**Electric skateboard for commuting: product brief**

**Who and why**
- Adults who ride 5 to 15 km to work on cracked asphalt and carry the board indoors.
- They want hill power, tight turning and a low, slightly springy stance. Control is by hand-held radio remote (separate).

**Ride targets**
- Rider up to 90 kg; no lasting damage at 1.5 times that.
- 40 km/h on the level, on a nearly empty battery too.
- Climbs a 20 % hill; stops from 40 km/h within 25 m.
- 35 km on one charge at 30 km/h.
- Turns round within a 4 m wide track.
- Gives at least 15 mm at the middle under the heaviest rider, with 35 mm of air still left beneath the middle.

**Size and mass**
- At most 1,300 mm long and 360 mm wide over everything.
- Standing surface nowhere above 130 mm.
- At most 14 kg.

**Environment**
- Rain, spray and road grit. Electrics to IP54.

**Must fit**
- Wheels take the sport's standard bearings, 8 × 22 × 7 mm.
- Trucks bolt on the standard hole pattern, 41.3 × 63.5 mm, M5.

**Business**
- 4,000 a year.
- Works cost at most €650, battery included.

**Our works**
- We build powered sports equipment.
- We can bend panels in one direction only; no double-curved pressing.
- Final assembly is by hand, without a hoist or turnover rig.

The designer's answer:

**1. What the ride asks for**

I take the rider as 1,000 N, which leaves room for a bag, and the proof load as 1,500 N. With a 12.7 kg board, 115 kg is moving.

- Hill: 1,125 N × 0.196 plus about 22 N of rolling drag is 242 N.
- Stop: 40 km/h in 25 m is 2.5 m/s², or 283 N.
- Cruise: at 30 km/h, air (drag area taken as 0.6 m²) and rolling drag make 47 N. At 80 % efficiency that is 16.3 Wh/km.

**2. Two belt drives behind the rear axle**

A 150 KV motor gives 0.064 Nm/A. At 70 A, through 36:16 teeth and a 97 mm wheel, it pushes with 207 N. One motor therefore fails both hill and stop; two give 414 N.

Motors inside the wheels would save the belts. Without the 2.25 reduction, though, the hill takes 92 A a motor in place of 41. A 63 mm motor would also leave only 17 mm of tyre, where a 44 mm core leaves 26 mm for cracked asphalt.

The truck's kingpins stand on the inner side of the axle, so the motors go behind it. They lie end to end with 8 mm between them. This sets the track: 324 mm over the tyres. Motors 18 mm longer would use up the 360 mm.

**3. Forty-eight cells in one layer**

Twelve groups in series give 43.2 V, or 53 km/h unloaded. At 3.2 V a cell that is still 47 km/h; ten groups would drop to 39.

Three cells to a group hold 518 Wh, or 32 km. Four hold 691 Wh, or 42 km, and share the 140 A peak at 35 A each, which is their rating. A full battery can't take the braking current, so the charger's end voltage is set for 90 %, which leaves 38 km.

Two layers would make a shorter pack but hang 21 mm lower, and the air under the loaded board doesn't allow that. The permitted length does allow one layer, in a case 690 mm long.

**4. A deck that sags and a case that follows**

The deck is bamboo laminate, 16 mm thick, 1,010 mm long and 196 mm wide at the waist. Its ends are forked, so that the truck plates slide in endwise and lie flush with the top. Bolted on top of the same trucks, the deck would put the rider's edge at about 135 mm, even with its 10 mm drop. The forks bring it to 119.

Our press bends one way, so the plies are bent through the two drops and the concave is routed. The cost is cut plies toward the edges.

At 1,500 N the middle carries 1,500 × 970 / 4 = 364 Nm. A dished waist 14 mm thick would see 74 MPa, and about 80 at the screw holes, while bamboo laminate bears 80 to 100. At 16 mm (I about 79,000 mm⁴, outer fibre at 12.2 mm) it sees 364,000 × 12.2 / 79,000 = 56 MPa, and about 61 at the screw holes.

Under 1,000 N the deck sags about 20 mm, with a stiffness of 11 GPa. The case floor lies 35 mm below the deck's middle plane and must lengthen by up to 0.9 mm in every 96. A plain floor 2.5 mm thick would resist with some 7 kN, which its screws can't hold. The case therefore has six bellows folds, 17 mm deep with 1.7 mm walls. Eight cells lie between folds. No welded strip crosses a fold; slack stranded leads join the segments.

**5. Turning in a cycle track**

Each truck has two steering stages in series: baseplate to link, and link to hanger. The eyes' 11.3 mm holes meet the 10 mm kingpins at 15.3° and 16.7° of swing. Together the stages give about 24° of lean and 19.5° of steer. With both axles steering, the radius is 485 / tan 19.5° = 1.37 m. The lower stage alone steers about 11.3°, a radius of 2.4 m, and couldn't turn in 4 m.

Polyurethane bushings bring each stage back to the middle. The link is 14 mm thick because the whole lean moment twists it.

**6. Truck metal, and where the cost limit bites**

Both trucks hold roughly 370 cm³ of metal. In steel they would add 1.9 kg and pass 14 kg, so they are aluminium.

Milling them from solid would suit a small series, but not €650. The baseplate is die cast in A356 and machined only at its seats and holes. Link and hanger are forged in 6061-T6. The link is estimated to see 160 MPa; cast, it would yield at 177, and forged it yields at about 275, which is worth a die of its own. Front and rear use the same three pieces, so the front hanger carries unused motor seats.

The axle stubs are hardened 42CrMo4. With 750 N on one wheel, 20.5 mm out from the hanger, they see about 300 MPa.

**7. Passing torque to the wheels**

The motor plate clamps on a 17 mm hexagon of the hanger, so that flats and not friction alone take the torque. Six prongs on the wheel pulley fill windows in the wheel core. The pulley has its own bearing near the belt, which keeps belt pull from tilting it. Eighteen holes in the core's rib key the rubber tyre.

The motor slides in 5 mm slots to tension the belt. With the belt taut, the innermost motor screw lies 51.3 mm from the axle against the tyre's 48.5, so a hex key passes with the wheel on.

**8. Keeping water out and heat moving**

A 3 mm foam seal is squeezed to 2 between lid and case. Each of the 16 case screws passes an O-ring. The controller sits on a finned heat sink that closes a window in the case floor.

**9. Making**

- Deck: laminate over a form, rout, drill.
- Baseplate: gravity die casting with 2° draft; machined socket and kingpin hole.
- Link, hanger: drop forging with 4° draft; machined eyes, the link's socket and kingpin hole, the hanger's seats and ends.
- Axles: headed, thread rolled, hardened, ground.
- Motor plates: milled from flat bar.
- Wheel cores, wheel pulleys (PA6-GF30): moulded; bearing seats milled.
- Case (PC-ABS), lid (ABS), belt covers (ASA): moulded with draft; the case's wall holes drilled in a jig.
- Heat sink: sawn from an extruded profile.
- Cell strips: blanked copper, laser welded.
- Bought: motors, motor pulleys, belts, bearings, cells, protection board, fuse, plugs, lamps, button, charge socket, fasteners.

**10. Assembly**

1. Fit inserts, grommets, lamps, button, socket, heat sink and controller in the case, which stays in its nest.
2. Weld six segments of eight cells and bed them in the case; fit protection board, fuse and battery plug; lay the lid on.
3. Stick the grip on the deck. Build the trucks with wheels and drives, tension the belts, fit the covers, and bolt the trucks into the forks.
4. Lower the deck onto lid and case and drive 16 screws from above. Nobody turns over an open battery.
5. Mate the motor plugs and clip them under the deck.

**11. Check against the brief**

- Rider and 1.5 times proof: to be tested. By the sums the deck sees about 61 MPa where its laminate bears 80 to 100, and the link 160 against a yield of about 275. Both sums leave out fatigue, and the deck's also the notch at its holes. Through endless load changes 6061-T6 bears only about 95 MPa, so the link's life must be worked out from riding loads, and the link thickened if it falls short. A break would throw the rider.
- 40 km/h: met by the sum, 47 unloaded on a low battery. At 40 the drag of 66 N takes 11 A a motor, and the 5.6 V to spare exceed what cells and windings lose at that.
- 20 % hill: force met, 414 N against 242; motor heat to be tested.
- Stop in 25 m: missed until the motor cables can bear their flexing, since a broken one leaves too little force. With both drives at work it is to be tested. It depends on rear tyre grip with the rider's weight held back, and on the battery taking the current. A brake lost on a full battery is a danger, so charging ends at 90 %; the current the cells then take is to be tested.
- 35 km: 38 by the sum, from a 90 % charge; to be tested.
- Turn in 4 m: about 3.2 m at the stops; whether a light rider reaches them is to be tested.
- Give of 15 mm: about 17 mm at 90 kg by the sum; to be tested, as spread feet or a laminate stiffer than 11 GPa give less.
- Air of 35 mm under the middle: met by the sum, about 46 mm under the case's sprue stub with 1,000 N aboard.
- Length: met, 1,119 mm over wheel and belt covers, about 1,142 with the trucks in their outer holes, of 1,300 allowed.
- Width: met, 324 mm of 360.
- Standing height: met, 119 mm at the platform's edges and 120 at the deck's ends, against 130.
- Mass: met, 12.7 kg of 14, with 1.3 left for the guards and leads still to come.
- IP54: to be tested on the case. Not shown for the motors, which have vents and no stated rating: a rated motor must be chosen, and its heat worked out, before release.
- Road grit: missed at the wheel pulleys and the belts' front runs.
- Bearings and truck holes: met, 608 (8 × 22 × 7 mm) and 41.3 × 63.5 mm for M5.
- Our works: met. The plies bend one way only, and the heaviest lift is the 12.7 kg board.
- €650 at 4,000 a year: not costed; parts, tools and labour must be priced before release. Cast baseplates, common trucks and bought drives serve it; the link's die doesn't.

Weak spots: the wheel pulleys and the belts' front runs are open to grit, and the pulley flanges pass 18 mm above the road. The motor cables bend more tightly than three diameters. A lost belt or cable leaves 207 N to brake with, against 283. The covers slide on past the tyres, so the pulleys and front runs need a guard of their own, fixed to each motor plate before the wheel goes on; it will hang about 3 mm below the flanges and must be tried on cracked asphalt. A 9 mm cable that keeps flexing wants a radius of some 7.5 diameters, or 68 mm, too much for the gap between hanger and deck, so separate thin leads must run from motor to plug. Room for both has to be worked out.

The model below still lacks the pulley guard and the thin motor leads. Each guards against a fall, so no board is released until both are in.

design.py (build123d, millimetres) builds the pieces and their assembly, and ends with product, the parts list, where each made piece names the folder of its shop programs. Its other words: bodies: what moves as one, the first standing still; joins: how the copies of a body hold; joints: a tree, each at 0 in the pose drawn; stops: copies that meet at the end of a range; couples: gears, screws, belts and cables; rolls: how it runs on the floor; cables: drawn only; order: each copy with the way it comes from, and how far; show: about six seconds of the product at work; along: threaded on before the wire is fixed; carries: the load of its use; yearly: how many are made in a year; spec: the ratings, loads, sizes and flows of such a product. Part 1 of 2:

FILE: design.py
import functools
import math

from build123d import *

# x runs across the board, y toward the nose.

# Deck
DECK_L, DECK_T, DECK_EDGE_R = 1010, 16, 3
PLATFORM_Z, NOSE_Z, FLANK_X, FLANK, CONCAVE_R = 110, 120, 42, 6, 330
DROP_Y, DROP, DROP_R = 384, 14, 40
BLANK_W, BLANK_L = 246, 1024
OUTLINE = [(98, 0, 0), (98, 115, 20), (119, 137, 20), (121, 258, 700), (115, 355, 20), (48, 396, 40), (48, 467, 200), (44, DECK_L / 2, 15)]  # a quarter: x, y, corner radius
FORK_W, FORK_R, REBATE_PLAY = 30, 9, 0.5
GRIP_T, GRIP_MARGIN, GRIP_END = 0.8, 4.5, [(110.5, 352.5, 15), (63, 380, 2)]

# Trucks, from the middle of the axle, y toward the deck's end
WHEELBASE, LONG_WHEELBASE, WHEEL_D = 970, 993, 97
AXLE_Z = WHEEL_D / 2
TRUCK_H = NOSE_Z - AXLE_Z
FLANGE_W, FLANGE_L, FLANGE_T, FLANGE_Y, FLANGE_R = 56, 92, 4.5, -45, 6
HOLES_W, HOLES_L, SPARE_L, HOLES_Y = 41.3, 63.5, 54, -80  # the standard truck patterns, long and short
TRUCK_HOLES = [(s * HOLES_W / 2, HOLES_Y + y) for s in (-1, 1) for y in (0, HOLES_L)]
DECK_HOLES = [(x, y + shift) for x, y in TRUCK_HOLES for shift in (0, (LONG_WHEELBASE - WHEELBASE) / 2)]  # each truck has a second place further out
SPARE_HOLES = [(s * HOLES_W / 2, HOLES_Y + SPARE_L) for s in (-1, 1)]
BOSS_W, BOSS_L, BOSS_Y, POCKET_W, POCKET_L = 29, 37, -68.5, 18.5, 30
CAST_DRAFT, FORGE_DRAFT = 2, 4
RAKE = 10  # the kingpins' lean
RAKED = Rot(RAKE, 0, 0)
KINGPIN_Y, EYE_Z, PIVOT_Z = (-60, -26), (35, 17), (62, 34)  # upper and lower stage, along and across the kingpins
KINGPIN_D, KINGPIN_L, KINGPIN_THREAD, KINGPIN_SEAT = 10, 55, 26, 12
BUSHING_D, BUSHING_H, PRELOAD = 25, 11, 0.5  # a short barrel bushing
EYE_D, EYE_WEB, EYE_HOLE, RECESS_D = 32, 4, 11.3, BUSHING_D
STACK = EYE_WEB / 2 + BUSHING_H
WASHER_D, WASHER_T, WASHER_HOLE, WASHER_BEND, WASHER_LIP = 29, 1.5, 10.5, 3, 40
PIVOT_R, CUP_R, CUP_DEPTH = 5.5, 8, 6
LINK_Z, LINK_T, COLUMN_D, COLUMN_TOP = 28, 14, 25, 48
HANGER_X, BAR_AF, SEAT_AF, SEAT_X, SEAT_CORNER = 114, 19, 17, 66, 2.5
AXLE_X, AXLE_D, AXLE_ROOT, COLLAR_D, COLLAR_T, AXLE_THREAD = 153, 8, 28, 13, 2.5, 12
JOURNAL_D, ROOT_D = 7.98, 8.08

# Wheels, from the inner bearing's inner face
RING_T, BEARING_D, BEARING_W, SPACER_L = 1, 22, 7, 10  # bearings 608
WHEEL_X = HANGER_X + COLLAR_T + RING_T
HUB_L = 2 * BEARING_W + SPACER_L
SPACER = [(4.1, 0), (5.8, 0), (6, 0.2), (6, SPACER_L - 0.2), (5.8, SPACER_L), (4.1, SPACER_L)]
TYRE_IN, TYRE_W = -10.5, 55
CORE_D, CORE_L, SPOKES, SPOKE_T, SPOKE_L = 44, 32.5, 6, 3.4, 16
LOCK_D, LOCK_T, LOCK_HOLES, LOCK_PCD, LOCK_HOLE = 59, 3, 18, 51, 4  # the core's rib, through whose holes the tyre is cast
WINDOW_R = (14.6, 18.5)

# Drives, from the axle, x toward the motor and z outward
PITCH, MOTOR_TEETH, WHEEL_TEETH, BELT_TEETH, BELT_W, CORD = 5, 16, 36, 56, 15, 0.57  # belt HTD 280-5M-15, tooth counts
CENTRES, MOTOR_RISE = 73.3, 24  # all four motor screws lie clear of the tyre
MOTOR_D, MOTOR_L, MOTOR_PCD, SHAFT_D, SHAFT_FLAT = 63, 62, 44, 8, 0.5
KEY_W, KEY_L, KEY_SUNK, KEYWAY, KEY_Z = 3, 16, 1.8, 1.4, 25  # the 3 mm parallel key that 63 motors have in their shaft
MOTOR_HOLES = [(MOTOR_PCD / 2 * x, MOTOR_PCD / 2 * y) for x, y in ((1, 0), (0, 1), (-1, 0), (0, -1))]
PLATE_T, PLATE_R, CLAMP_R, EAR_L, EAR_W, SLIT, CLAMP_X = 8, 31, 17, 27, 20, 3, -21
TENSION, TAKE_UP, HUB_HOLE, SEAT_PLAY = 5, 2, 18, 0.04
PLATE_OUT = SEAT_X + PLATE_T
PULLEY_Z = PLATE_OUT + 0.5
BELT_Z = PULLEY_Z + 18
CARRIER_BORE, CARRIER_D, CARRIER_W = 17, 26, 5  # the wheel pulley's own bearing, 6803
CARRIER_X = BELT_Z + 8.5 - CARRIER_W
JOURNAL_X, SEAT_FIT = CARRIER_X - 0.2, 0.06
CARRIER_JOURNAL = CARRIER_BORE - 0.07  # swells to a slip fit as the axle is pressed in under it
SLOT_X = CENTRES + TAKE_UP - TENSION / 2
COVER_R, COVER_H, COVER_T, COVER_LAP, COVER_CHAMFER, COVER_TRIM, COVER_SINK = 33.8, 31.5, 2.2, 5, 9, 51, 8
COVER_TURN, COVER_END = 9, 38.5
COVER_HOLES = [(11, -17.5), (11, 17.5)]

# Case
CASE_W, CASE_L, CASE_Z, WALL, CASE_DRAFT = 184, 690, 67, 2.5, 3
CORNER_X, CORNER_Y, KNEE_Z, BILGE, CHINE = 30, 25, 89, 14, 5
FLOOR_Z = CASE_Z + WALL
SEGMENTS, SEGMENT, FIRST_SEAM = 6, 96, -257
SEAM_Y = [FIRST_SEAM + SEGMENT * k for k in range(SEGMENTS)]
SEGMENT_Y = [y + SEGMENT / 2 for y in SEAM_Y]
SEAM_W, SEAM_DRAFT, FOLD_T, FOLD_ROOT = 2.6, 0.6, 1.7, [(72, 84), (81.5, 89.5), (82.5, 108)]  # each seam is the mouth of a bellows fold; half of its root as x, z
CASE_HOLES = [(s * 83, t * y) for s in (-1, 1) for t in (-1, 1) for y in (20, 116, 212, 311)]
SCREW_Z, BOSS_Z, BOSS_D, INSERT_SINK = 113.7, 93.6, 11.5, 0.3  # the bosses end flat, under the rim
GLAND_D, GLAND_DEPTH, LID_HOLE = 8.8, 1.15, 5.6  # the lid grips an O-ring 6 x 1.5 round each case screw, and floats on the screws
LID_T, SEAL_T, SEAL_GAP, SEAL_LAP, LIP_T, LIP_H, LIP_PLAY = 2, 3, 2, 0.4, 1.4, 3, 0.7
CELL_D, CELL_L, CELL_PITCH, CELL_X, STRIP_T, STRIP_W = 21.2, 70.2, 21.6, 1.45, 0.3, 14  # cells 21700
CELL_OFFSETS = [CELL_PITCH * (k - 1.5) for k in range(4)]
CELL_Z, PACK_Y, CRADLE_X = FLOOR_Z + CELL_D / 2, sum(SEGMENT_Y) / SEGMENTS, CELL_X + CELL_L / 2
STRIP_L, STRIP_BEND, STRIP_RISE = 3 * CELL_PITCH + STRIP_W, 0.6, 10.4
LUG_W, LUG_TOP, LUG_AT, LUG_HOLE = 12, 14.5, (CELL_PITCH, 12), 3  # an end strip's lug stands over the gap between two cells
INSULATOR, INSULATOR_T, INSULATOR_HOLE, CAP_H = (3 * CELL_PITCH + 21, 21), 0.3, 11, 0.4
FOAM_T, FOAM_W, FOAM_L, FOAM_X = 2, 54, 564, 37
BMS_AT, BMS_SIZE, FUSE_AT, FUSE_SIZE, PLUG_AT, PLUG_SIZE = (16, 327), (85, 23, 8), (-49, 322), (41, 12, 8), (-68.5, -302), (10.4, 42, 21)
BAY_Y, PORT_Y, PORT_Z, GROMMET_X, GROMMET_HOLE, LAMP_X, LAMP_Z = -303, -294, 83, 30, 13, 42, 80.5
SINK_W, SINK_L, SINK_H, SINK_BASE, GASKET_T, GASKET_GAP = 130, 70, 9, 3, 2, 1.4
SINK_Z = CASE_Z - GASKET_GAP
WINDOW_W, WINDOW_L, BED_W, BED_L, BED_H, RAIL_W, PAD_T, PAD_GAP = 106, 54, 88, 34, 4, 7, 1, 0.8
PAD_SIZE = (BED_W - 3, BED_L - 2)
SINK_HOLES, STAND_D, SPRUE_Y = [(x, y) for x in (-59.5, 59.5) for y in (-24, 24)], 6, -20
SOCKET_GASKET, SOCKET_GAP = (12, 18, 0.6), 0.5
BOARD_W, BOARD_Y, BOARD_T = 112, (-33, 42), 1.6
BRIDGE_X, PHASE_PITCH, PHASE_X, WIRE_Y = 25.5, 12, 27.5, 22.5  # the controller's two bridges and its holes for wires
HALL_AT, LAMP_AT, KEY_AT, GUARD_AT, PLUG_H = (50.8, 0), (49.5, -21), (50, 36), (41, 36), 4.2  # its plugs
BOARD_Z = SINK_Z + BED_H + PAD_GAP
BOARD_HOLES = [(s * (BED_W + RAIL_W) / 2, y) for s in (-1, 1) for y in (-12, 12)]
SINK_THREADS = [(0, 6, SINK_HOLES), (BED_H + PAD_GAP, 7.5, BOARD_HOLES)]  # M3: height, depth, places
CLIP_T, CLIP_L, CLIP_X, CLIP_Y, PINCH = 2.5, 34, 35.5, 45, 0.4
CABLE_D, PHASE_D, HALL_D, COUPLER_D, COUPLER_L, WAIST_D = 9, 3.4, 2.6, 14, 60, 12  # a motor's cable holds three phases of 4 mm2 and six signal cores
POWER_D, POWER_BEND, POWER_X, TAP_X = 4, 12, -68.5, 65.3  # the battery's leads, their least radius and their lane on the cells; the lane of the outer balance leads
CLIP_HOLES, PILOT_D, PILOT_DEPTH = [(-13.5, -9), (-13.5, 9)], 2.2, 8.2

UP = (Align.CENTER, Align.CENTER, Align.MIN)
DOWN = (Align.CENTER, Align.CENTER, Align.MAX)


def tan(degrees):
    return math.tan(math.radians(degrees))


def turned(*points):
    """A solid of revolution about z through the points (radius, z)."""
    with BuildPart() as solid:
        with BuildSketch(Plane.XZ):
            Polygon(*points, align=None)
        revolve(axis=Axis.Z)
    return solid.part


def rounded(corners):
    """A face through the corners (x, y, radius)."""
    with BuildSketch() as face:
        Polygon(*[c[:2] for c in corners], align=None)
        for x, y, radius in corners:
            fillet(face.vertices().sort_by_distance((x, y, 0))[0], radius)
    return face.sketch


def pear(r0, r1, distance):
    """Two circles along x, joined by their tangents."""
    s = (r0 - r1) / distance
    c = math.sqrt(1 - s * s)
    with BuildSketch() as face:
        with BuildLine():
            ThreePointArc((r0 * s, r0 * c), (-r0, 0), (r0 * s, -r0 * c))
            Line((r0 * s, -r0 * c), (distance + r1 * s, -r1 * c))
            ThreePointArc((distance + r1 * s, -r1 * c), (distance + r1, 0), (distance + r1 * s, r1 * c))
            Line((distance + r1 * s, r1 * c), (r0 * s, r0 * c))
        make_face()
    return face.sketch


def flank(x):
    return PLATFORM_Z + (x - FLANK_X) * tan(FLANK)


@functools.cache
def trough(depth):
    """All that lies above a surface so far under the deck's concave."""
    w = BLANK_W / 2
    with BuildPart() as room:
        with BuildSketch(Plane.XZ) as section:
            Polygon(*[(x, z - depth) for x, z in ((-FLANK_X, PLATFORM_Z), (FLANK_X, PLATFORM_Z), (w, flank(w)), (w, 200), (-w, 200), (-w, flank(w)))], align=None)
            fillet(section.vertices().group_by(Axis.Y)[0], CONCAVE_R)
        extrude(amount=BLANK_L / 2, both=True)
    return room.part


@functools.cache
def riding_surface():
    """All that lies under the deck's top: the concave platform, two ramps and two flat ends."""
    foot = DROP_Y - NOSE_Z / tan(DROP)
    with BuildPart() as ground:
        Box(BLANK_W, BLANK_L, NOSE_Z, align=UP)
        add(trough(0), mode=Mode.SUBTRACT)
        with BuildSketch(Plane.YZ) as side:
            Polygon((foot, 0), (BLANK_L / 2, 0), (BLANK_L / 2, NOSE_Z), (DROP_Y, NOSE_Z), align=None)
            fillet(side.vertices().sort_by_distance((DROP_Y, NOSE_Z, 0))[0], DROP_R)
            mirror(about=Plane.YZ)
        extrude(amount=BLANK_W / 2, both=True)
        fillet([e for e in ground.edges() if 330 < abs(e.center().Y) < DROP_Y - 6 and abs(e.center().X) < BLANK_W / 2 - 1 and e.center().Z > PLATFORM_Z - 1], DROP_R)
    return ground.part


def deck_outline():
    side = [(x, -y, r) for x, y, r in OUTLINE[:0:-1]] + OUTLINE[1:]
    return rounded(side + [(-x, -y, r) for x, y, r in side])


def grip_outline():
    side = [(x - GRIP_MARGIN, y, r) for x, y, r in OUTLINE[1:4]] + GRIP_END
    with BuildSketch() as strip:
        add(rounded([(x, -y, r) for x, y, r in side[::-1]] + side))
        with Locations(*[h for h in CASE_HOLES if h[0] > 0]):
            Circle(5, mode=Mode.SUBTRACT)
    return strip.sketch


def fork_outlines():
    """The slot for the baseplate's body and the rebate for its flange, both open at the deck's end."""
    with BuildSketch() as slot:
        with Locations((0, BOSS_Y - BOSS_L / 2 - REBATE_PLAY)):
            RectangleRounded(FORK_W, 130, FORK_R, align=(Align.CENTER, Align.MIN))
    with BuildSketch() as rebate:
        with Locations((0, FLANGE_Y - FLANGE_L / 2 - REBATE_PLAY)):
            RectangleRounded(FLANGE_W + 2 * REBATE_PLAY, 130, FLANGE_R + REBATE_PLAY, align=(Align.CENTER, Align.MIN))
    return slot.sketch, rebate.sketch


TRUCKS = [Pos(0, WHEELBASE / 2, AXLE_Z), Rot(0, 0, 180) * Pos(0, WHEELBASE / 2, AXLE_Z)]

CLIPS = [Pos(s * CLIP_X, CLIP_Y - WHEELBASE / 2, NOSE_Z - DECK_T) * Rot(0, 0, 90 - 90 * s) for s in (1, -1)]
PILOTS = [clip * Location((x, y, 0), (180, 0, 0)) for clip in CLIPS for x, y in CLIP_HOLES]


def make_deck():  # laminated over a form, so that its plies run through both drops; the concave is routed
    slot, rebate = fork_outlines()
    with BuildPart() as deck:
        extrude(Pos(0, 0, CASE_Z) * deck_outline(), amount=NOSE_Z, dir=(0, 0, 1))
        add(riding_surface(), mode=Mode.INTERSECT)
        add(Pos(0, 0, -DECK_T) * riding_surface(), mode=Mode.SUBTRACT)
        rim = deck.faces().filter_by(lambda f: abs(f.normal_at().Z) < 0.01)
        fillet(rim.edges().filter_by(Axis.Z, reverse=True), DECK_EDGE_R)
        for truck in TRUCKS:
            top = truck * Pos(0, 0, TRUCK_H)
            extrude(top * slot, amount=DECK_T, dir=(0, 0, -1), mode=Mode.SUBTRACT)
            extrude(top * rebate, amount=FLANGE_T, dir=(0, 0, -1), mode=Mode.SUBTRACT)
            with Locations(top), Locations(*DECK_HOLES):
                Hole(2.75, DECK_T)
        with Locations(*[(x, y, SCREW_Z + 2) for x, y in CASE_HOLES]):
            CounterSinkHole(2.25, 6.5, 2 * DECK_T, 90)
        with Locations(*PILOTS):
            Hole(PILOT_D / 2, PILOT_DEPTH)
    return deck.part


def make_grip():
    with BuildPart() as grip:
        extrude(Pos(0, 0, CASE_Z) * grip_outline(), amount=NOSE_Z, dir=(0, 0, 1))
        add(Pos(0, 0, GRIP_T) * riding_surface(), mode=Mode.INTERSECT)
        add(riding_surface(), mode=Mode.SUBTRACT)
    return grip.part


def socket(z):
    """The round-bottomed seat of a pivot cup, open downward."""
    with BuildPart() as room:
        with Locations((0, 0, z)):
            Sphere(CUP_R)
            Cylinder(CUP_R, CUP_DEPTH + 1, align=DOWN)
    return room.part


def pivot(z, length):
    """A tapered pin with a ball end."""
    lean = math.radians(FORGE_DRAFT)
    tip = (PIVOT_R * math.cos(lean), z + PIVOT_R * math.sin(lean))
    with BuildPart() as pin:
        with BuildSketch(Plane.XZ):
            with BuildLine():
                Polyline((0, z + PIVOT_R), (0, z - length), (PIVOT_R / math.cos(lean) + length * tan(FORGE_DRAFT), z - length), tip)
                RadiusArc(tip, (0, z + PIVOT_R), -PIVOT_R)
            make_face()
        revolve(axis=Axis.Z)
    return pin.part


def kingpin_pocket():
    with BuildPart() as pocket:  # its flanks keep the kingpin's head from turning
        with BuildSketch(Plane.XY.offset(TRUCK_H)):
            with Locations((0, BOSS_Y)):
                RectangleRounded(POCKET_W, POCKET_L, 3)
        extrude(amount=-40, taper=CAST_DRAFT)
        split(bisect_by=Plane(RAKED).offset(EYE_Z[0] + STACK + KINGPIN_SEAT))
    return pocket.part


def baseplate_casting():
    with BuildPart() as plate:
        with BuildSketch(Plane.XY.offset(TRUCK_H)):
            with Locations((0, BOSS_Y)):
                RectangleRounded(BOSS_W, BOSS_L, FORK_R)
        extrude(amount=-45, taper=CAST_DRAFT)
        split(bisect_by=Plane(RAKED).offset(EYE_Z[0] + STACK))
        with BuildPart():  # pivot housing and rib
            for width, length, y in ((BOSS_W - 1, 26, -12.5), (10, 44, -38)):
                with BuildSketch(Plane.XY.offset(TRUCK_H)):
                    with Locations((0, y)):
                        RectangleRounded(width, length, 4)
                extrude(amount=-30, taper=CAST_DRAFT)
            split(bisect_by=Plane(RAKED).offset(PIVOT_Z[0] - CUP_DEPTH))
        with BuildSketch(Plane.XY.offset(TRUCK_H)):
            with Locations((0, FLANGE_Y)):
                RectangleRounded(FLANGE_W, FLANGE_L, FLANGE_R)
        extrude(amount=-FLANGE_T, taper=CAST_DRAFT)
        add(kingpin_pocket(), mode=Mode.SUBTRACT)
    return plate.part


def make_baseplate():
    with BuildPart() as plate:
        add(baseplate_casting())
        add(RAKED * socket(PIVOT_Z[0]), mode=Mode.SUBTRACT)
        with Locations(RAKED * Pos(0, KINGPIN_Y[0], EYE_Z[0] + STACK + KINGPIN_SEAT)):
            Hole(5.1, KINGPIN_SEAT + 1)
        with Locations((0, 0, TRUCK_H)):
            with Locations(*TRUCK_HOLES):
                CounterSinkHole(2.75, 5.6, FLANGE_T, 90)
            with Locations(*SPARE_HOLES):
                Hole(2.75, FLANGE_T)
    return plate.part


def cut_eye(stage):
    """Two bushing recesses and the oversized hole round the kingpin."""
    r, h, w = RECESS_D / 2, EYE_HOLE / 2, EYE_WEB / 2
    return Pos(0, KINGPIN_Y[stage], EYE_Z[stage]) * turned((0, 8), (r, 8), (r, w), (h, w), (h, -w), (r, -w), (r, -8), (0, -8))


def link_forging():
    top = LINK_Z + LINK_T
    with BuildPart() as link:
        with BuildSketch(Plane.XY.offset(LINK_Z)):
            with Locations(Pos(0, KINGPIN_Y[0]) * Rot(0, 0, 90)):
                add(pear(EYE_D / 2 + 0.5, COLUMN_D / 2 + 2, -KINGPIN_Y[0]))
        extrude(amount=LINK_T, taper=FORGE_DRAFT)
        with BuildSketch(Plane.XY.offset(top)):
            Circle(COLUMN_D / 2)
        extrude(amount=COLUMN_TOP - top, taper=15)
        fillet(link.edges().group_by(Axis.Z)[-1], 3)
        with BuildSketch(Plane.XY.offset(top)):  # cheeks that keep the kingpin's head from turning
            with Locations((-10.5, KINGPIN_Y[1] + 2), (10.5, KINGPIN_Y[1] + 2)):
                SlotOverall(22, 4.4, rotation=90)
        extrude(amount=5, taper=FORGE_DRAFT)
        add(pivot(PIVOT_Z[0], PIVOT_Z[0] - top))
        fillet(link.edges().filter_by_position(Axis.Z, COLUMN_TOP - 0.01, COLUMN_TOP + 0.01).sort_by(SortBy.LENGTH)[0], 0.8)
    return link.part


def make_link():
    with BuildPart() as link:
        add(link_forging())
        add([cut_eye(0), socket(PIVOT_Z[1])], mode=Mode.SUBTRACT)
        with Locations((0, KINGPIN_Y[1], EYE_Z[1] + STACK)):
            Cylinder(RECESS_D / 2, 5, align=DOWN, mode=Mode.SUBTRACT)
            Cylinder(5.1, KINGPIN_SEAT, align=UP, mode=Mode.SUBTRACT)
    return link.part


def hexagon(flats, corner):
    with BuildSketch() as section:
        RegularPolygon(flats / 2, 6, major_radius=False)
        fillet(section.vertices(), corner)
    return section.sketch


ALONG_BAR = Plane((0, 0, 0), x_dir=(0, 0, 1), z_dir=(1, 0, 0))


def hanger_forging(stock=0):
    lug = EYE_D / 2 - KINGPIN_Y[1]
    with BuildPart() as hanger:
        with BuildSketch(Plane.XY.offset(EYE_Z[1])):  # the lug that carries the eye
            with Locations(Pos(0, KINGPIN_Y[1]) * Rot(0, 0, 90)):
                add(pear(EYE_D / 2, EYE_D / 2 + 2, -KINGPIN_Y[1]))
        extrude(amount=10, both=True)
        with BuildSketch(Plane.YZ):
            Polygon(*[(y, EYE_Z[1] + s * (3.5 + (lug + y) * tan(FORGE_DRAFT))) for y, s in ((0, 1), (-lug - 1, 1), (-lug - 1, -1), (0, -1))], align=None)
        extrude(amount=30, both=True, mode=Mode.INTERSECT)
        with BuildSketch(Plane.XZ):  # the web that rises to the pivot
            add(rounded([(-46, -3, 2), (46, -3, 2), (46, 6, 2), (17, 24, 5), (-17, 24, 5), (-46, 6, 2)]))
        extrude(amount=7.5, taper=2 * FORGE_DRAFT, both=True)
        add(pivot(PIVOT_Z[1], 14))
        with BuildSketch(ALONG_BAR):
            add(hexagon(BAR_AF, 4))
        extrude(amount=HANGER_X + stock, both=True)
    return hanger.part

def make_hanger():
    with BuildPart() as hanger:
        add(hanger_forging())
        add(cut_eye(1), mode=Mode.SUBTRACT)
        for end in (Plane(Rot(0, 0, turn) * ALONG_BAR.location) for turn in (0, 180)):
            with BuildSketch(end.offset(SEAT_X)):  # the seat that keys the motor plate, milled to within 0.02
                Circle(BAR_AF)
                add(hexagon(SEAT_AF, SEAT_CORNER), mode=Mode.SUBTRACT)
            extrude(amount=HANGER_X, mode=Mode.SUBTRACT)
            with BuildSketch(end.offset(JOURNAL_X)):  # journal for the wheel pulley's bearing
                Circle(BAR_AF)
                Circle(CARRIER_JOURNAL / 2, mode=Mode.SUBTRACT)
            extrude(amount=HANGER_X, mode=Mode.SUBTRACT)
            with Locations(end.offset(HANGER_X)):
                Hole(AXLE_D / 2, AXLE_ROOT + 2)
    return hanger.part


def axle_profile(journal):
    """From the hanger's end face: knurled root, collar, journal for two 608 bearings, M8 thread."""
    tip, r = AXLE_X - HANGER_X, ROOT_D / 2
    return [(0, -AXLE_ROOT), (r - 0.5, -AXLE_ROOT), (r, 1.5 - AXLE_ROOT), (r, 0), (COLLAR_D / 2, 0), (COLLAR_D / 2, COLLAR_T), (journal / 2, COLLAR_T), (journal / 2, tip - AXLE_THREAD)]

def make_axle():
    tip = AXLE_X - HANGER_X
    return turned(*axle_profile(JOURNAL_D), (AXLE_D / 2, tip - AXLE_THREAD), (AXLE_D / 2, tip), (0, tip))


def make_bushing():  # its wide end fills the eye's recess and hugs the kingpin, which centres the eye; drawn at its free height
    h, r, bore = BUSHING_H + PRELOAD, BUSHING_D / 2, KINGPIN_D / 2
    with BuildPart() as bushing:
        add(turned((bore, 0), (r, 0), (r - 0.15, h), (bore + 0.12, h)))
        fillet(bushing.edges().group_by(Axis.Z)[-1].sort_by(SortBy.LENGTH)[-1], 1)
    return bushing.part


def cup_section(inside, outside, lip=4):
    """The cup washer's section between two depths under its seat."""
    a, r = math.radians(WASHER_LIP), BUSHING_D / 2 - 0.2
    bend = lambda d: (r + (WASHER_BEND + d) * math.sin(a), WASHER_BEND - (WASHER_BEND + d) * math.cos(a))
    rim = lambda d: (bend(d)[0] + lip * math.cos(a), bend(d)[1] + lip * math.sin(a))
    with BuildPart() as cup:
        with BuildSketch(Plane.XZ):
            with BuildLine():
                Polyline((r, -inside), (0, -inside), (0, -outside), (r, -outside))
                for d in (inside, outside):
                    RadiusArc((r, -d), bend(d), -WASHER_BEND - d)
                Polyline(bend(inside), rim(inside), rim(outside), bend(outside))
            make_face()
        revolve(axis=Axis.Z)
    return cup.part


def make_cup_washer():
    with BuildPart() as washer:
        add(cup_section(0, WASHER_T))
        Cylinder(WASHER_D / 2, 10, mode=Mode.INTERSECT)
        Hole(WASHER_HOLE / 2)
    return washer.part


def make_pivot_cup():  # the mouth flares so that the pin can rock
    r, flare = PIVOT_R + 0.05, math.radians(10)
    start = (r * math.cos(flare), r * math.sin(flare))
    with BuildPart() as cup:
        with BuildSketch(Plane.XZ):
            with BuildLine():
                RadiusArc((0, r), start, r)
                Polyline(start, (start[0] + (CUP_DEPTH + start[1]) * math.tan(flare), -CUP_DEPTH), (CUP_R + 0.1, -CUP_DEPTH), (CUP_R, 0))
                RadiusArc((CUP_R, 0), (0, CUP_R), -CUP_R)
                Line((0, CUP_R), (0, r))
            make_face()
        revolve(axis=Axis.Z)
    return cup.part


def windows(more=0):
    """The openings between the core's spokes, which the pulley's prongs fill."""
    with BuildSketch() as openings:
        Circle(WINDOW_R[1] + more)
        Circle(WINDOW_R[0] - more, mode=Mode.SUBTRACT)
        with PolarLocations(WINDOW_R[0], SPOKES):
            Rectangle(14, SPOKE_T - 2 * more, mode=Mode.SUBTRACT)
        fillet(openings.vertices(), 1.5)
    return openings.sketch


def core_outside():
    r, rib = CORE_D / 2, LOCK_D / 2
    return [(r - 0.2, 0), (r, SPOKE_L - LOCK_T), (rib, SPOKE_L - LOCK_T), (rib - 0.1, SPOKE_L), (r, SPOKE_L), (r - 0.2, CORE_L)]


def lock_pegs():
    """What fills the holes in the core's rib, and carries the torque to the tyre."""
    with BuildPart() as pegs:
        with Locations((0, 0, SPOKE_L)), PolarLocations(LOCK_PCD / 2, LOCK_HOLES):
            Cylinder(LOCK_HOLE / 2, LOCK_T, align=DOWN)
    return pegs.part


def make_wheel_core():
    seat, (hub, rim) = (BEARING_D - SEAT_FIT) / 2, WINDOW_R
    with BuildPart() as core:
        add(turned((seat, 0), *core_outside(), (rim + 0.6, CORE_L), (rim, SPOKE_L), (hub - 0.2, SPOKE_L), (hub - 0.4, HUB_L), (seat, HUB_L),
                   (seat, HUB_L - BEARING_W), (seat - 1.1, HUB_L - BEARING_W), (seat - 0.9, BEARING_W), (seat, BEARING_W)))
        fillet(core.edges().group_by(Axis.Z)[-1].sort_by(SortBy.LENGTH)[0], 1.5)
        extrude(windows(), amount=SPOKE_L, taper=0.6, mode=Mode.SUBTRACT)
        add(lock_pegs(), mode=Mode.SUBTRACT)
    return core.part


def make_tyre():
    r, out = WHEEL_D / 2, TYRE_IN + TYRE_W
    with BuildPart() as tyre:
        with BuildSketch(Plane.XZ) as section:
            Polygon(*core_outside(), (CORE_D / 2 + 1, CORE_L), (r - 6, out), (r, out), (r, TYRE_IN), (31, TYRE_IN), (CORE_D / 2 + 1, 0), align=None)
            fillet(section.vertices().group_by(Axis.X)[-1], 1.5)
        revolve(axis=Axis.Z)
        add(lock_pegs())
    return tyre.part


def pitch_r(teeth):
    return teeth * PITCH / (2 * math.pi)


def groove():
    """One groove of an HTD 5M pulley, its mouth at the origin."""
    with BuildSketch() as cut:
        Polygon((0.4, 1.85), (-2.2, 1.55), (-2.2, -1.55), (0.4, -1.85), align=None)
        fillet(cut.vertices().sort_by(Axis.X)[:2], 1.4)
    return cut.sketch


TEETH_Z, WEB_Z, WEB_T, PRONG_L = BELT_Z - 8.5 - WHEEL_X, CARRIER_X + CARRIER_W - WHEEL_X, 3, 14
RIB_R, CRUSH = 0.8, 0.2


def pulley_grooves():
    with BuildPart() as cut:
        extrude(Pos(pitch_r(WHEEL_TEETH) - CORD, 0, WEB_Z) * groove(), amount=WEB_Z - TEETH_Z, dir=(0, 0, -1), taper=-0.55)
    return [place * cut.part for place in PolarLocations(0, WHEEL_TEETH, 180 / WHEEL_TEETH)]


def make_wheel_pulley():  # runs on its own bearing, captive between that and the wheel; its prongs drive the spokes
    r, seat, (hub, rim) = pitch_r(WHEEL_TEETH) - CORD, (CARRIER_D - SEAT_FIT) / 2, WINDOW_R
    with BuildPart() as pulley:
        add(turned((r - 4.4, TEETH_Z), (r, TEETH_Z), (r, WEB_Z), (r + 2.5, WEB_Z + 0.4), (r + 2.5, WEB_Z + WEB_T), (rim + 0.5, WEB_Z + WEB_T), (rim + 0.35, 0),
                   (hub - 0.1, 0), (hub - 0.26, WEB_Z + WEB_T), (seat - 1.1, WEB_Z + WEB_T), (seat - 1.2, WEB_Z), (seat, WEB_Z), (seat, WEB_Z - CARRIER_W),
                   (seat + 3, WEB_Z - CARRIER_W), (seat + 3.1, WEB_Z), (r - 4.7, WEB_Z)))
        add(pulley_grooves(), mode=Mode.SUBTRACT)
        extrude(windows(-0.15), amount=PRONG_L, taper=0.6)
        with PolarLocations(rim + CRUSH - RIB_R, 2 * SPOKES, 90 / SPOKES):  # crush ribs make the prongs a tight push fit
            Cone(RIB_R, RIB_R - 0.2, PRONG_L, align=UP)
    return pulley.part


def make_spacer():
    return turned(*SPACER)


def plate_outline():
    with BuildSketch() as outline:
        add(pear(CLAMP_R, PLATE_R, CENTRES))
        RectangleRounded(2 * EAR_L, EAR_W, 2)
        fillet([v for v in outline.vertices() if abs(abs(v.Y) - EAR_W / 2) < 0.01 and v.X > -CLAMP_R], 4.5)
    return outline.sketch


HEX_TURN = MOTOR_RISE - RAKE - 30


def make_motor_plate():
    with BuildPart() as plate:
        with BuildSketch():
            add(plate_outline())
            add(hexagon(SEAT_AF + SEAT_PLAY, SEAT_CORNER), rotation=HEX_TURN, mode=Mode.SUBTRACT)
            Rectangle(EAR_L + 1, SLIT, align=(Align.MAX, Align.CENTER), mode=Mode.SUBTRACT)
            with Locations((SLOT_X, 0)):  # the motor slides in its slots to tension the belt
                SlotCenterToCenter(TENSION, HUB_HOLE, mode=Mode.SUBTRACT)
                with Locations(*MOTOR_HOLES):
                    SlotCenterToCenter(TENSION, 4.5, mode=Mode.SUBTRACT)
            with Locations((CENTRES, 0)), Locations(*COVER_HOLES):
                Circle(1.5, mode=Mode.SUBTRACT)
        extrude(amount=PLATE_T)
        for turn, d in ((90, 4.5), (-90, 4)):
            with Locations(Location((CLAMP_X, 0, PLATE_T / 2), (turn, 0, 0))):
                Cylinder(d / 2, EAR_W / 2, align=UP, mode=Mode.SUBTRACT)
    return plate.part


def cover_body(wall):
    """The cover's outside, or with wall the room in it, from the motor's axis on the plate's face."""
    r, top = COVER_R - wall, COVER_H - wall
    with BuildPart() as body:
        with BuildSketch(Plane.XY.offset(-COVER_LAP)):
            with Locations(Rot(0, 0, COVER_TURN) * Pos(-CENTRES, 0)):
                add(pear(r, r, CENTRES))
        extrude(amount=top + COVER_LAP, taper=1)
        chamfer(body.edges().group_by(Axis.Z)[-1], COVER_CHAMFER - 0.6 * wall)
    return body.part


def cover_inside():
    with BuildPart() as room:
        add(cover_body(COVER_T))
        with Locations(*COVER_HOLES):
            add(turned((0, 0), (3.7, 0), (4, COVER_H - COVER_SINK - 2.5), (4.7, COVER_H - COVER_SINK - 2), (4.8, COVER_H), (0, COVER_H)), mode=Mode.SUBTRACT)
    return room.part


def cover_trim():
    """The room that the wheel takes; the wall's tip beside it is cut off square."""
    with BuildPart() as room:
        with BuildSketch(Plane.XY.offset(-COVER_LAP)):
            with Locations((-CENTRES, 0)):
                Circle(COVER_TRIM + 0.7)
                Rectangle(2 * (CENTRES - COVER_END), 2 * COVER_TRIM)
        extrude(amount=COVER_H + COVER_LAP, taper=1)
    return room.part


def make_right_cover():
    seat = COVER_H - COVER_SINK
    with BuildPart() as cover:
        add(cover_body(0))
        add([cover_inside(), cover_trim()], mode=Mode.SUBTRACT)
        with Locations(*COVER_HOLES):
            add(turned((0, 0), (1.95, 0), (1.7, seat), (3, seat), (3.15, COVER_H), (0, COVER_H)), mode=Mode.SUBTRACT)
        with BuildSketch(Plane.XY.offset(COVER_H)):  # vents
            with Locations(*[(-1, y) for y in (-6.6, -2.2, 2.2, 6.6)]):
                SlotOverall(8, 1.6, rotation=30)
        extrude(amount=-COVER_T, mode=Mode.SUBTRACT)
    return cover.part


def make_left_cover():
    return make_right_cover().mirror(Plane.XZ)


CLIP_H = (COUPLER_D + WAIST_D) / 2 - PINCH


def clip_block():
    with BuildPart() as block:
        with BuildSketch():
            Rectangle(WAIST_D + 2 * CLIP_T + 0.6, CLIP_L)
        extrude(amount=-CLIP_H - CLIP_T, taper=1.5)
        fillet(block.edges().group_by(Axis.Z)[0].filter_by(Axis.Y), WAIST_D / 2 + 2)
    return block.part


def make_cable_clip():  # pinches a motor's plug against the deck, and lies in its waist
    r = WAIST_D / 2
    with BuildPart() as clip:
        with BuildSketch():
            RectangleRounded(18, CLIP_L - 4, 3, align=(Align.MAX, Align.CENTER))
        extrude(amount=-CLIP_T)
        add(clip_block())
        with BuildSketch(Plane.XZ) as groove:
            Polygon((-r - 0.3, 0), (-r, -CLIP_H), (r, -CLIP_H), (r + 0.3, 0), align=None)
            fillet(groove.vertices().group_by(Axis.Y)[0], r - 0.3)
        extrude(amount=CLIP_L, both=True, mode=Mode.SUBTRACT)
        with Locations(*[Location((x, y, -CLIP_T), (180, 0, 0)) for x, y in CLIP_HOLES]):
            CounterSinkHole(1.7, 3, CLIP_T, 90)
    return clip.part


def plan(inset, z):
    """The case's outline at the height z, inset from its outside."""
    d = inset - (z - CASE_Z) * tan(CASE_DRAFT)
    x, y = CASE_W / 2, CASE_L / 2
    side = [(x - CORNER_X, -y, 12), (x, CORNER_Y - y, 12), (x, y - CORNER_Y, 12), (x - CORNER_X, y, 12)]
    with BuildSketch() as outline:
        add(rounded(side + [(-a, -b, r) for a, b, r in side]))
        if d:
            offset(amount=-d)
    return Pos(0, 0, z) * outline.sketch


@functools.cache
def tub(wall):
    """The case's outside, or with wall the room in it, run on past the rim."""
    with BuildPart() as body:
        loft([plan(wall, CASE_Z + wall), plan(wall, NOSE_Z)], ruled=True)
        chamfer(body.edges().group_by(Axis.Z)[0], CHINE - 0.6 * wall)
        for s in (-1, 1):  # the sides slope in beside the cells
            for z, x, y in ((CASE_Z, CASE_W / 2 - BILGE, FIRST_SEAM - 11), (KNEE_Z + 3, CASE_W / 2 + 3.4, FIRST_SEAM - 6)):
                with BuildSketch(Plane.XY.offset(z)):
                    with Locations((s * (x - 1.2 * wall + 20), y - wall)):
                        Rectangle(40, CASE_L, align=(Align.CENTER, Align.MIN))
            loft(ruled=True, mode=Mode.SUBTRACT)
    return body.part


RIM = DECK_T + LID_T + SEAL_GAP


def on_wall(x, y, z, heading):
    """A place on the case's outside, z pointing out of it; x, y at the bottom's height."""
    return Pos(x, y, CASE_Z) * Rot(0, 0, heading) * Rot(CASE_DRAFT, 0, 0) * Pos(0, 0, z - CASE_Z) * Rot(90, 0, 0)


BUTTON, SOCKET = (on_wall(s * CASE_W / 2, PORT_Y, PORT_Z, s * 90) for s in (1, -1))
GROMMETS = [on_wall(s * GROMMET_X, -CASE_L / 2, LAMP_Z, 0) for s in (1, -1)]
FACET = math.degrees(math.atan2(CORNER_Y, CORNER_X))
LAMPS = [on_wall(s * (CASE_W - CORNER_X) / 2, (CORNER_Y - CASE_L) / 2, LAMP_Z, s * FACET) for s in (1, -1)] + [on_wall(s * LAMP_X, CASE_L / 2, LAMP_Z, 180) for s in (1, -1)]
WALL_HOLES = [(BUTTON, 12.2), (SOCKET, 12.2), *[(place, GROMMET_HOLE) for place in GROMMETS], *[(place, 6) for place in LAMPS]]


def cradle():
    """A rib that beds four cells."""
    with BuildPart() as rib:
        with BuildSketch(Plane.XY.offset(FLOOR_Z)):
            Rectangle(1.7, SEGMENT - 8)
        extrude(amount=7, taper=1)
        with Locations(*[(0, y, CELL_Z + 0.05) for y in CELL_OFFSETS]):
            Cylinder(CELL_D / 2 + 0.15, 4, rotation=(0, 90, 0), mode=Mode.SUBTRACT)
    return rib.part


def fold(wall):
    """The slit of a seam, or with wall the fold round it: it runs across the floor and up both sides, and opens as the deck sags."""
    root = [(x - wall, z + 0.9 * wall, 8) for x, z in FOLD_ROOT[:2]] + [(FOLD_ROOT[2][0] - wall, FOLD_ROOT[2][1], 1)]
    with BuildPart() as blade:
        with BuildSketch(Plane.YZ):
            with Locations((0, SINK_Z)):
                Trapezoid(SEAM_W + 2 * wall, NOSE_Z - SINK_Z - 17, 90 - SEAM_DRAFT, align=(Align.CENTER, Align.MIN))
        extrude(amount=CASE_W / 2 + 5, both=True)
        with BuildSketch(Plane.XZ):
            add(rounded([(-x, z, r) for x, z, r in root[::-1]] + root))
        extrude(amount=SEAM_W + wall, both=True, mode=Mode.SUBTRACT)
        fillet(blade.edges(Select.LAST).filter_by(lambda e: abs(e.center().Y) > 0.5), 0.8 + wall)
    return [Pos(0, y) * blade.part for y in SEAM_Y]


@functools.cache
def case_room():
    with BuildPart() as gusset:  # leads a segment's cells in, and stops their outer end
        with BuildSketch(Plane((CELL_X + CELL_L + STRIP_T + 0.3, 0, FLOOR_Z))):
            Rectangle(20, 1.7, align=(Align.MIN, Align.CENTER))
        extrude(amount=14, taper=0.6)
        chamfer(gusset.edges().group_by(Axis.Z)[-1].sort_by(Axis.X)[0], 3)
    with BuildPart() as boss:  # a rib ties it to the wall
        add(turned((2.05, CASE_Z), (BOSS_D / 2, CASE_Z), (BOSS_D / 2 - 0.3, BOSS_Z), (2.5, BOSS_Z), (2.5, BOSS_Z - 9.3), (2.2, BOSS_Z - 9.3)))
        with BuildSketch(Plane((3, 0, CASE_Z))):
            Rectangle(10, 2, align=(Align.MIN, Align.CENTER))
        extrude(amount=BOSS_Z - CASE_Z - 2, taper=0.6)
    rib = cradle()
    with BuildPart() as room:
        add(tub(WALL))
        add([Pos(0, y) * Rot(0, 0, turn) * part for y in SEGMENT_Y for turn in (0, 180) for part in (Pos(CRADLE_X, 0) * rib, gusset.part)], mode=Mode.SUBTRACT)
        add([*fold(FOLD_T), *[Pos(x, y) * Rot(0, 0, 180 * (x < 0)) * boss.part for x, y in CASE_HOLES]], mode=Mode.SUBTRACT)
        with BuildSketch(Plane((0, BAY_Y, CASE_Z))):  # the heat sink's window and screw holes
            RectangleRounded(WINDOW_W, WINDOW_L, 3)
        extrude(amount=WALL)
        with Locations(*[(x, BAY_Y + y, SINK_Z) for x, y in SINK_HOLES]):
            Cylinder(1.7, FLOOR_Z - SINK_Z, align=UP)
    return room.part


@functools.cache
def case_outside():
    with BuildPart() as outside:
        add(tub(0))
        add(fold(0), mode=Mode.SUBTRACT)
        with Locations((0, SPRUE_Y, CASE_Z), *[(x, BAY_Y + y, CASE_Z) for x, y in SINK_HOLES]):  # the sprue's stub, and stops that set the gasket's squeeze
            Cylinder(STAND_D / 2, GASKET_GAP, align=DOWN)
    return outside.part


def case_moulding():
    with BuildPart() as case:
        add(case_outside())
        add([trough(RIM), case_room()], mode=Mode.SUBTRACT)
    return case.part


def make_case():
    with BuildPart() as case:
        add(case_moulding())
        add([place * make_ring(0, d, WALL + 2, -WALL - 1) for place, d in WALL_HOLES], mode=Mode.SUBTRACT)
    return case.part


def rim_outline(inset):
    return Pos(0, 0, -BOSS_Z) * plan(inset, BOSS_Z)


def band(outline, top, bottom, draft=0):
    """An outline laid under the concave, between two depths under the deck's top."""
    with BuildPart() as layer:
        extrude(Pos(0, 0, KNEE_Z - 6) * outline, amount=25, dir=(0, 0, 1), taper=-draft)
        add(trough(bottom), mode=Mode.INTERSECT)
        add(trough(top), mode=Mode.SUBTRACT)
    return layer.part


def make_lid():
    under = DECK_T + LID_T
    with BuildPart() as lid:
        with BuildSketch(Plane.XY.offset(CELL_Z + CELL_D / 2 + 0.7 * FOAM_T - 0.1)):  # ribs that press the foam on the cells
            with Locations(*[(x, y) for x in (-60, -40, 40, 60) for y in SEGMENT_Y]):
                Rectangle(1.4, SEGMENT - 12)
        extrude(amount=5)
        with Locations(*[(x, y, BOSS_Z) for x, y in CASE_HOLES]):
            Cone(BOSS_D / 2 - 0.3, BOSS_D / 2 - 0.2, 4, align=UP)
        add(trough(under - 0.5), mode=Mode.SUBTRACT)
        add(band(rim_outline(-LIP_PLAY - LIP_T), DECK_T, under + LIP_H, 0.6) - band(rim_outline(-LIP_PLAY), under, under + LIP_H + 1))  # its lip laps over the case
        with Locations(*[Location((x, y, BOSS_Z), (180, 0, 0)) for x, y in CASE_HOLES]):
            CounterBoreHole(LID_HOLE / 2, GLAND_D / 2, GLAND_DEPTH, 10)
    return lid.part


def make_lid_seal():  # bonded to the lid, and drawn at its free height
    with BuildSketch() as outline:
        add(rim_outline(-SEAL_LAP))
        add(rim_outline(WALL + SEAL_LAP), mode=Mode.SUBTRACT)
        inner, outer = FOLD_ROOT[1][0] - FOLD_T - SEAL_LAP, CASE_W / 2
        with Locations(*[(s * (inner + outer) / 2, y) for s in (-1, 1) for y in SEAM_Y]):  # tabs shut the folds
            RectangleRounded(outer - inner, SEAM_W + 2 * (FOLD_T + SEAL_LAP), 1)
    return band(outline.sketch, DECK_T + LID_T, DECK_T + LID_T + SEAL_T)


def sink_section():
    with BuildSketch() as section:
        Rectangle(SINK_W, SINK_BASE, align=(Align.CENTER, Align.MAX))
        with GridLocations(4.8, 0, 17, 1):
            RectangleRounded(1.8, SINK_H, 0.6, align=(Align.CENTER, Align.MAX))
        with Locations(*[(x, 0) for x, y in (SINK_HOLES + BOARD_HOLES)[::2]]):  # thick fins take the screws
            RectangleRounded(8, SINK_H, 1, align=(Align.CENTER, Align.MAX))
        Rectangle(BED_W + 2 * RAIL_W, BED_H, align=(Align.CENTER, Align.MIN))  # bed and rails for the controller
        with Locations(*[(x, 0) for x, y in BOARD_HOLES[::2]]):
            Rectangle(RAIL_W, BED_H + PAD_GAP, align=(Align.CENTER, Align.MIN))
    return section.sketch


def make_heat_sink():
    with BuildPart() as sink:
        with BuildSketch(Plane.XZ):
            add(sink_section())
        extrude(amount=SINK_L / 2, both=True)
        with GridLocations(0, BED_L + SINK_L, 1, 2):
            Box(SINK_W, SINK_L, 10, align=UP, mode=Mode.SUBTRACT)
        for z, depth, places in SINK_THREADS:
            with Locations(*[(x, y, z) for x, y in places]):
                add(turned((0, 0), (1.5, 0), (1.5, -depth), (1.25, -depth), (1.25, -depth - 1), (0, -depth - 1)), mode=Mode.SUBTRACT)
    return sink.part

def flat(face, thickness):
    with BuildPart() as sheet:
        extrude(face, amount=thickness)
    return sheet.part


def make_sink_gasket():
    with BuildSketch() as outline:
        RectangleRounded(SINK_W + 2, SINK_L, 6)
        RectangleRounded(WINDOW_W, WINDOW_L, 3, mode=Mode.SUBTRACT)
        with Locations(*SINK_HOLES):
            Circle(STAND_D / 2 + 0.1, mode=Mode.SUBTRACT)
    return flat(outline.sketch, GASKET_T)


def make_socket_gasket():
    return make_ring(*SOCKET_GASKET)


def make_grommet():  # drawn at its free size: the cable stretches the bore, and the wall squeezes the neck
    bore, neck = CABLE_D / 2 - 0.5, GROMMET_HOLE / 2 + 0.15
    return turned((bore, 2), (neck + 1.3, 2), (neck + 1.4, 0), (neck, 0), (neck, -WALL), (neck + 0.7, -WALL), (neck - 0.3, -WALL - 2), (bore, -WALL - 2))


def make_insulator():  # keeps the strip off the cans at a group's plus end
    with BuildSketch() as outline:
        SlotOverall(*INSULATOR)
        with Locations(*[(x, 0) for x in CELL_OFFSETS]):
            Circle(INSULATOR_HOLE / 2, mode=Mode.SUBTRACT)
    return flat(outline.sketch, INSULATOR_T)

def make_thermal_pad():
    with BuildSketch() as outline:
        RectangleRounded(*PAD_SIZE, 2)
    return flat(outline.sketch, PAD_T)


def make_cell_foam():
    with BuildSketch() as outline:
        RectangleRounded(FOAM_W, FOAM_L, 5)
    return flat(outline.sketch, FOAM_T)


def make_controller():
    with BuildSketch() as outline:
        with Locations((0, BOARD_Y[0])):
            RectangleRounded(BOARD_W, BOARD_Y[1] - BOARD_Y[0], 3, align=(Align.CENTER, Align.MIN))
        with Locations(*BOARD_HOLES):
            Circle(1.6, mode=Mode.SUBTRACT)
        with Locations(*[(s * x, y) for s in (-1, 1) for x, y in [(PHASE_PITCH / 2, WIRE_Y), *[(PHASE_X + k * PHASE_PITCH, -WIRE_Y) for k in (-1, 0, 1)]]]):
            Circle(1.8, mode=Mode.SUBTRACT)
    return flat(outline.sketch, BOARD_T)


def make_centre_strip():  # welded flat on a segment's two groups of four cells, then folded to lay them end to end
    with BuildPart() as strip:
        with BuildSketch(Plane.XZ) as section:
            for inset, mode in ((0, Mode.ADD), (STRIP_T, Mode.SUBTRACT)):
                x, top, bend = CELL_X - inset, STRIP_RISE - inset, STRIP_BEND + STRIP_T - inset
                add(rounded([(-x, -STRIP_W, 0.1), (x, -STRIP_W, 0.1), (x, top, bend), (-x, top, bend)]), mode=mode)
        extrude(amount=STRIP_L / 2, both=True)
        split(bisect_by=Plane.XY.offset(-STRIP_W / 2))
        fillet(strip.edges().filter_by(Axis.X).group_by(Axis.Z)[0], 2)
    return strip.part


def end_strip_corners():
    x, y, left, right = STRIP_L / 2, STRIP_W / 2, LUG_AT[0] - LUG_W / 2, LUG_AT[0] + LUG_W / 2
    return [(-x, -y, 2), (x, -y, 2), (x, y, 2), (right, y, 2), (right, LUG_TOP, 2), (left, LUG_TOP, 2), (left, y, 2), (-x, y, 2)]


def make_end_strip():  # a stranded lead runs from its lug to the next segment, so that no weld feels the deck's flex
    with BuildSketch() as outline:
        add(rounded(end_strip_corners()))
        with Locations(LUG_AT):
            Circle(LUG_HOLE / 2, mode=Mode.SUBTRACT)
    return flat(outline.sketch, STRIP_T)


PAD_W, PAD_H, KEYPAD_T = 26, 19, 3.2


def make_button_pad():  # stuck on the case over the fitted button
    with BuildPart() as pad:
        with BuildSketch():
            RectangleRounded(PAD_W, PAD_H, 3)
        extrude(amount=KEYPAD_T, taper=3)
        fillet(pad.edges().group_by(Axis.Z)[-1], 0.6)
        with BuildSketch(Plane.XY.offset(KEYPAD_T)):  # a groove frames the key
            RectangleRounded(PAD_W - 4, PAD_H - 3, 2)
            RectangleRounded(PAD_W - 6, PAD_H - 5, 1, mode=Mode.SUBTRACT)
        extrude(amount=-0.4, mode=Mode.SUBTRACT)
        add(button_room(), mode=Mode.SUBTRACT)
    return pad.part


def button_room():  # the pocket centres the pad on the button's head
    return turned((0, 0), (7.15, 0), (7.05, 1.85), (0, 1.85))


# Bought parts
def screw(d, length, head, socket_z, key):
    with BuildPart() as part:
        add(turned((0, -length), (0.4 * d, -length), (d / 2, 0.1 * d - length), *head, (0, socket_z)))
        with BuildSketch(Plane.XY.offset(socket_z)):
            RegularPolygon(key / 2, 6, major_radius=False)
        extrude(amount=-0.45 * d, mode=Mode.SUBTRACT)
    return part.part


def make_cap_screw(d, length):
    r = {3: 2.75, 4: 3.5}[d]
    return screw(d, length, [(d / 2, 0), (r, 0), (r, 0.9 * d), (r - 0.3, d)], d, {3: 2.5, 4: 3}[d])


def make_sunk_screw(d, length):
    return screw(d, length, [(d / 2, -0.62 * d), (1.12 * d, 0)], 0, {4: 2.5, 5: 3}[d])


def make_button_screw(d, length):
    return screw(d, length, [(d / 2, 0), (0.95 * d, 0), (0.95 * d, 0.08 * d), (0.75 * d, 0.36 * d), (0.42 * d, 0.55 * d)], 0.55 * d, 2)


def make_wood_screw():
    with BuildPart() as part:
        add(turned((0, -10), (0.1, -10), (1.5, -6.4), (1.5, -1.5), (3, 0), (0, 0)))
        for turn in (0, 90):
            Box(3, 0.7, 1.2, rotation=(0, 0, turn), align=DOWN, mode=Mode.SUBTRACT)
    return part.part


def make_set_screw():
    return screw(4, 5, [(2, 0)], 0, 2)


def make_nut(d, flats, height, collar=0):
    with BuildPart() as nut:
        with BuildSketch():
            RegularPolygon(flats / 2, 6, major_radius=False)
        extrude(amount=height)
        if collar:
            with Locations((0, 0, height)):
                Cone(0.47 * flats, 0.4 * flats, collar, align=UP)
        Hole(d / 2)
    return nut.part


def make_kingpin():
    with BuildPart() as bolt:
        with BuildSketch():
            RegularPolygon(8, 6, major_radius=False, rotation=30)
        extrude(amount=6.4)
        Cylinder(KINGPIN_D / 2, KINGPIN_L, align=DOWN)
        chamfer(bolt.edges().sort_by(Axis.Z)[0], 0.6)
    return bolt.part


def make_ring(bore, outside, height, z=0):
    return turned((bore / 2, z), (outside / 2, z), (outside / 2, z + height), (bore / 2, z + height))


def make_outer_race(inside, outside, w):
    a, b, r = inside / 2, outside / 2 - 1.5, outside / 2
    return turned((a, 0.3), (b, 0.3), (b, 0), (r, 0), (r, w), (b, w), (b, w - 0.3), (a, w - 0.3))


def make_stator():  # from the mounting face; the shaft points to +z
    with BuildPart() as stator:
        add(turned((4.1, 0), (PLATE_R - 0.5, 0), (PLATE_R - 0.5, -7), (27, -7), (27, -44), (4.1, -44)))
        with Locations(*MOTOR_HOLES):
            Hole(2, 9)
    return stator.part


def make_key():
    with BuildSketch() as outline:
        SlotOverall(KEY_L, KEY_W)
    return flat(outline.sketch, KEY_W)


KEY_SEAT = Location((KEY_SUNK - SHAFT_D / 2, 0, KEY_Z), (0, -90, 0))


def make_rotor():
    r, end = MOTOR_D / 2, 9 - MOTOR_L
    with BuildPart() as rotor:
        add(turned((0, PLATE_T + 27), (SHAFT_D / 2, PLATE_T + 27), (SHAFT_D / 2, -44.5), (27.5, -44.5), (27.5, -7.5), (r, -7.5), (r, end + 4), (r - 1.5, end + 2.5), (r - 3, end + 2.5),
                   (r - 11, end - 2), (8, end - 2), (8, 1 - MOTOR_L), (7, -MOTOR_L), (0, -MOTOR_L)))
        with BuildSketch(Plane.XY.offset(end - 2)):  # the end cap's raised middle
            add(hexagon(33, 3))
        extrude(amount=-2, taper=30)
        with BuildSketch(Plane.XY.offset(end + 2.5)):  # ribs from its corners
            with PolarLocations(r - 9, 6):
                Rectangle(9, 1.6)
        extrude(amount=-4.5)
        with PolarLocations(r - 5.5, 6, 30), Locations((0, 0, end)):  # vents
            Box(3, 10, 11, mode=Mode.SUBTRACT)
        with PolarLocations(12, 3), Locations((0, 0, end - 4)):
            Cylinder(2.5, 3, mode=Mode.SUBTRACT)
        with Locations((SHAFT_D / 2 - SHAFT_FLAT, 0, PLATE_T)):
            Box(2, SHAFT_D, 9, align=(Align.MIN, Align.CENTER, Align.MIN), mode=Mode.SUBTRACT)
        add(KEY_SEAT * make_key(), mode=Mode.SUBTRACT)
    return rotor.part


SET_SCREWS = [Rot(0, 0, turn) * Location((r + 5, 0, 4), (0, 90, 0)) for turn, r in ((0, SHAFT_D / 2 - SHAFT_FLAT), (90, SHAFT_D / 2))]


def make_motor_pulley():
    r = pitch_r(MOTOR_TEETH) - CORD
    with BuildPart() as pulley:
        add(turned((SHAFT_D / 2, 0), (8.5, 0), (8.5, 8), (14, 8), (14, 9.5), (r, 9.5), (r, 26.5), (14, 26.5), (14, 28), (SHAFT_D / 2, 28)))
        with BuildSketch(Plane.XY.offset(9.5)):
            with PolarLocations(r, MOTOR_TEETH):
                add(groove())
        extrude(amount=17, mode=Mode.SUBTRACT)
        with Locations(*SET_SCREWS):
            Cylinder(2, 12, mode=Mode.SUBTRACT)
        Box(SHAFT_D / 2 + KEYWAY, KEY_W, 28, align=(Align.MAX, Align.CENTER, Align.MIN), mode=Mode.SUBTRACT)
    return pulley.part
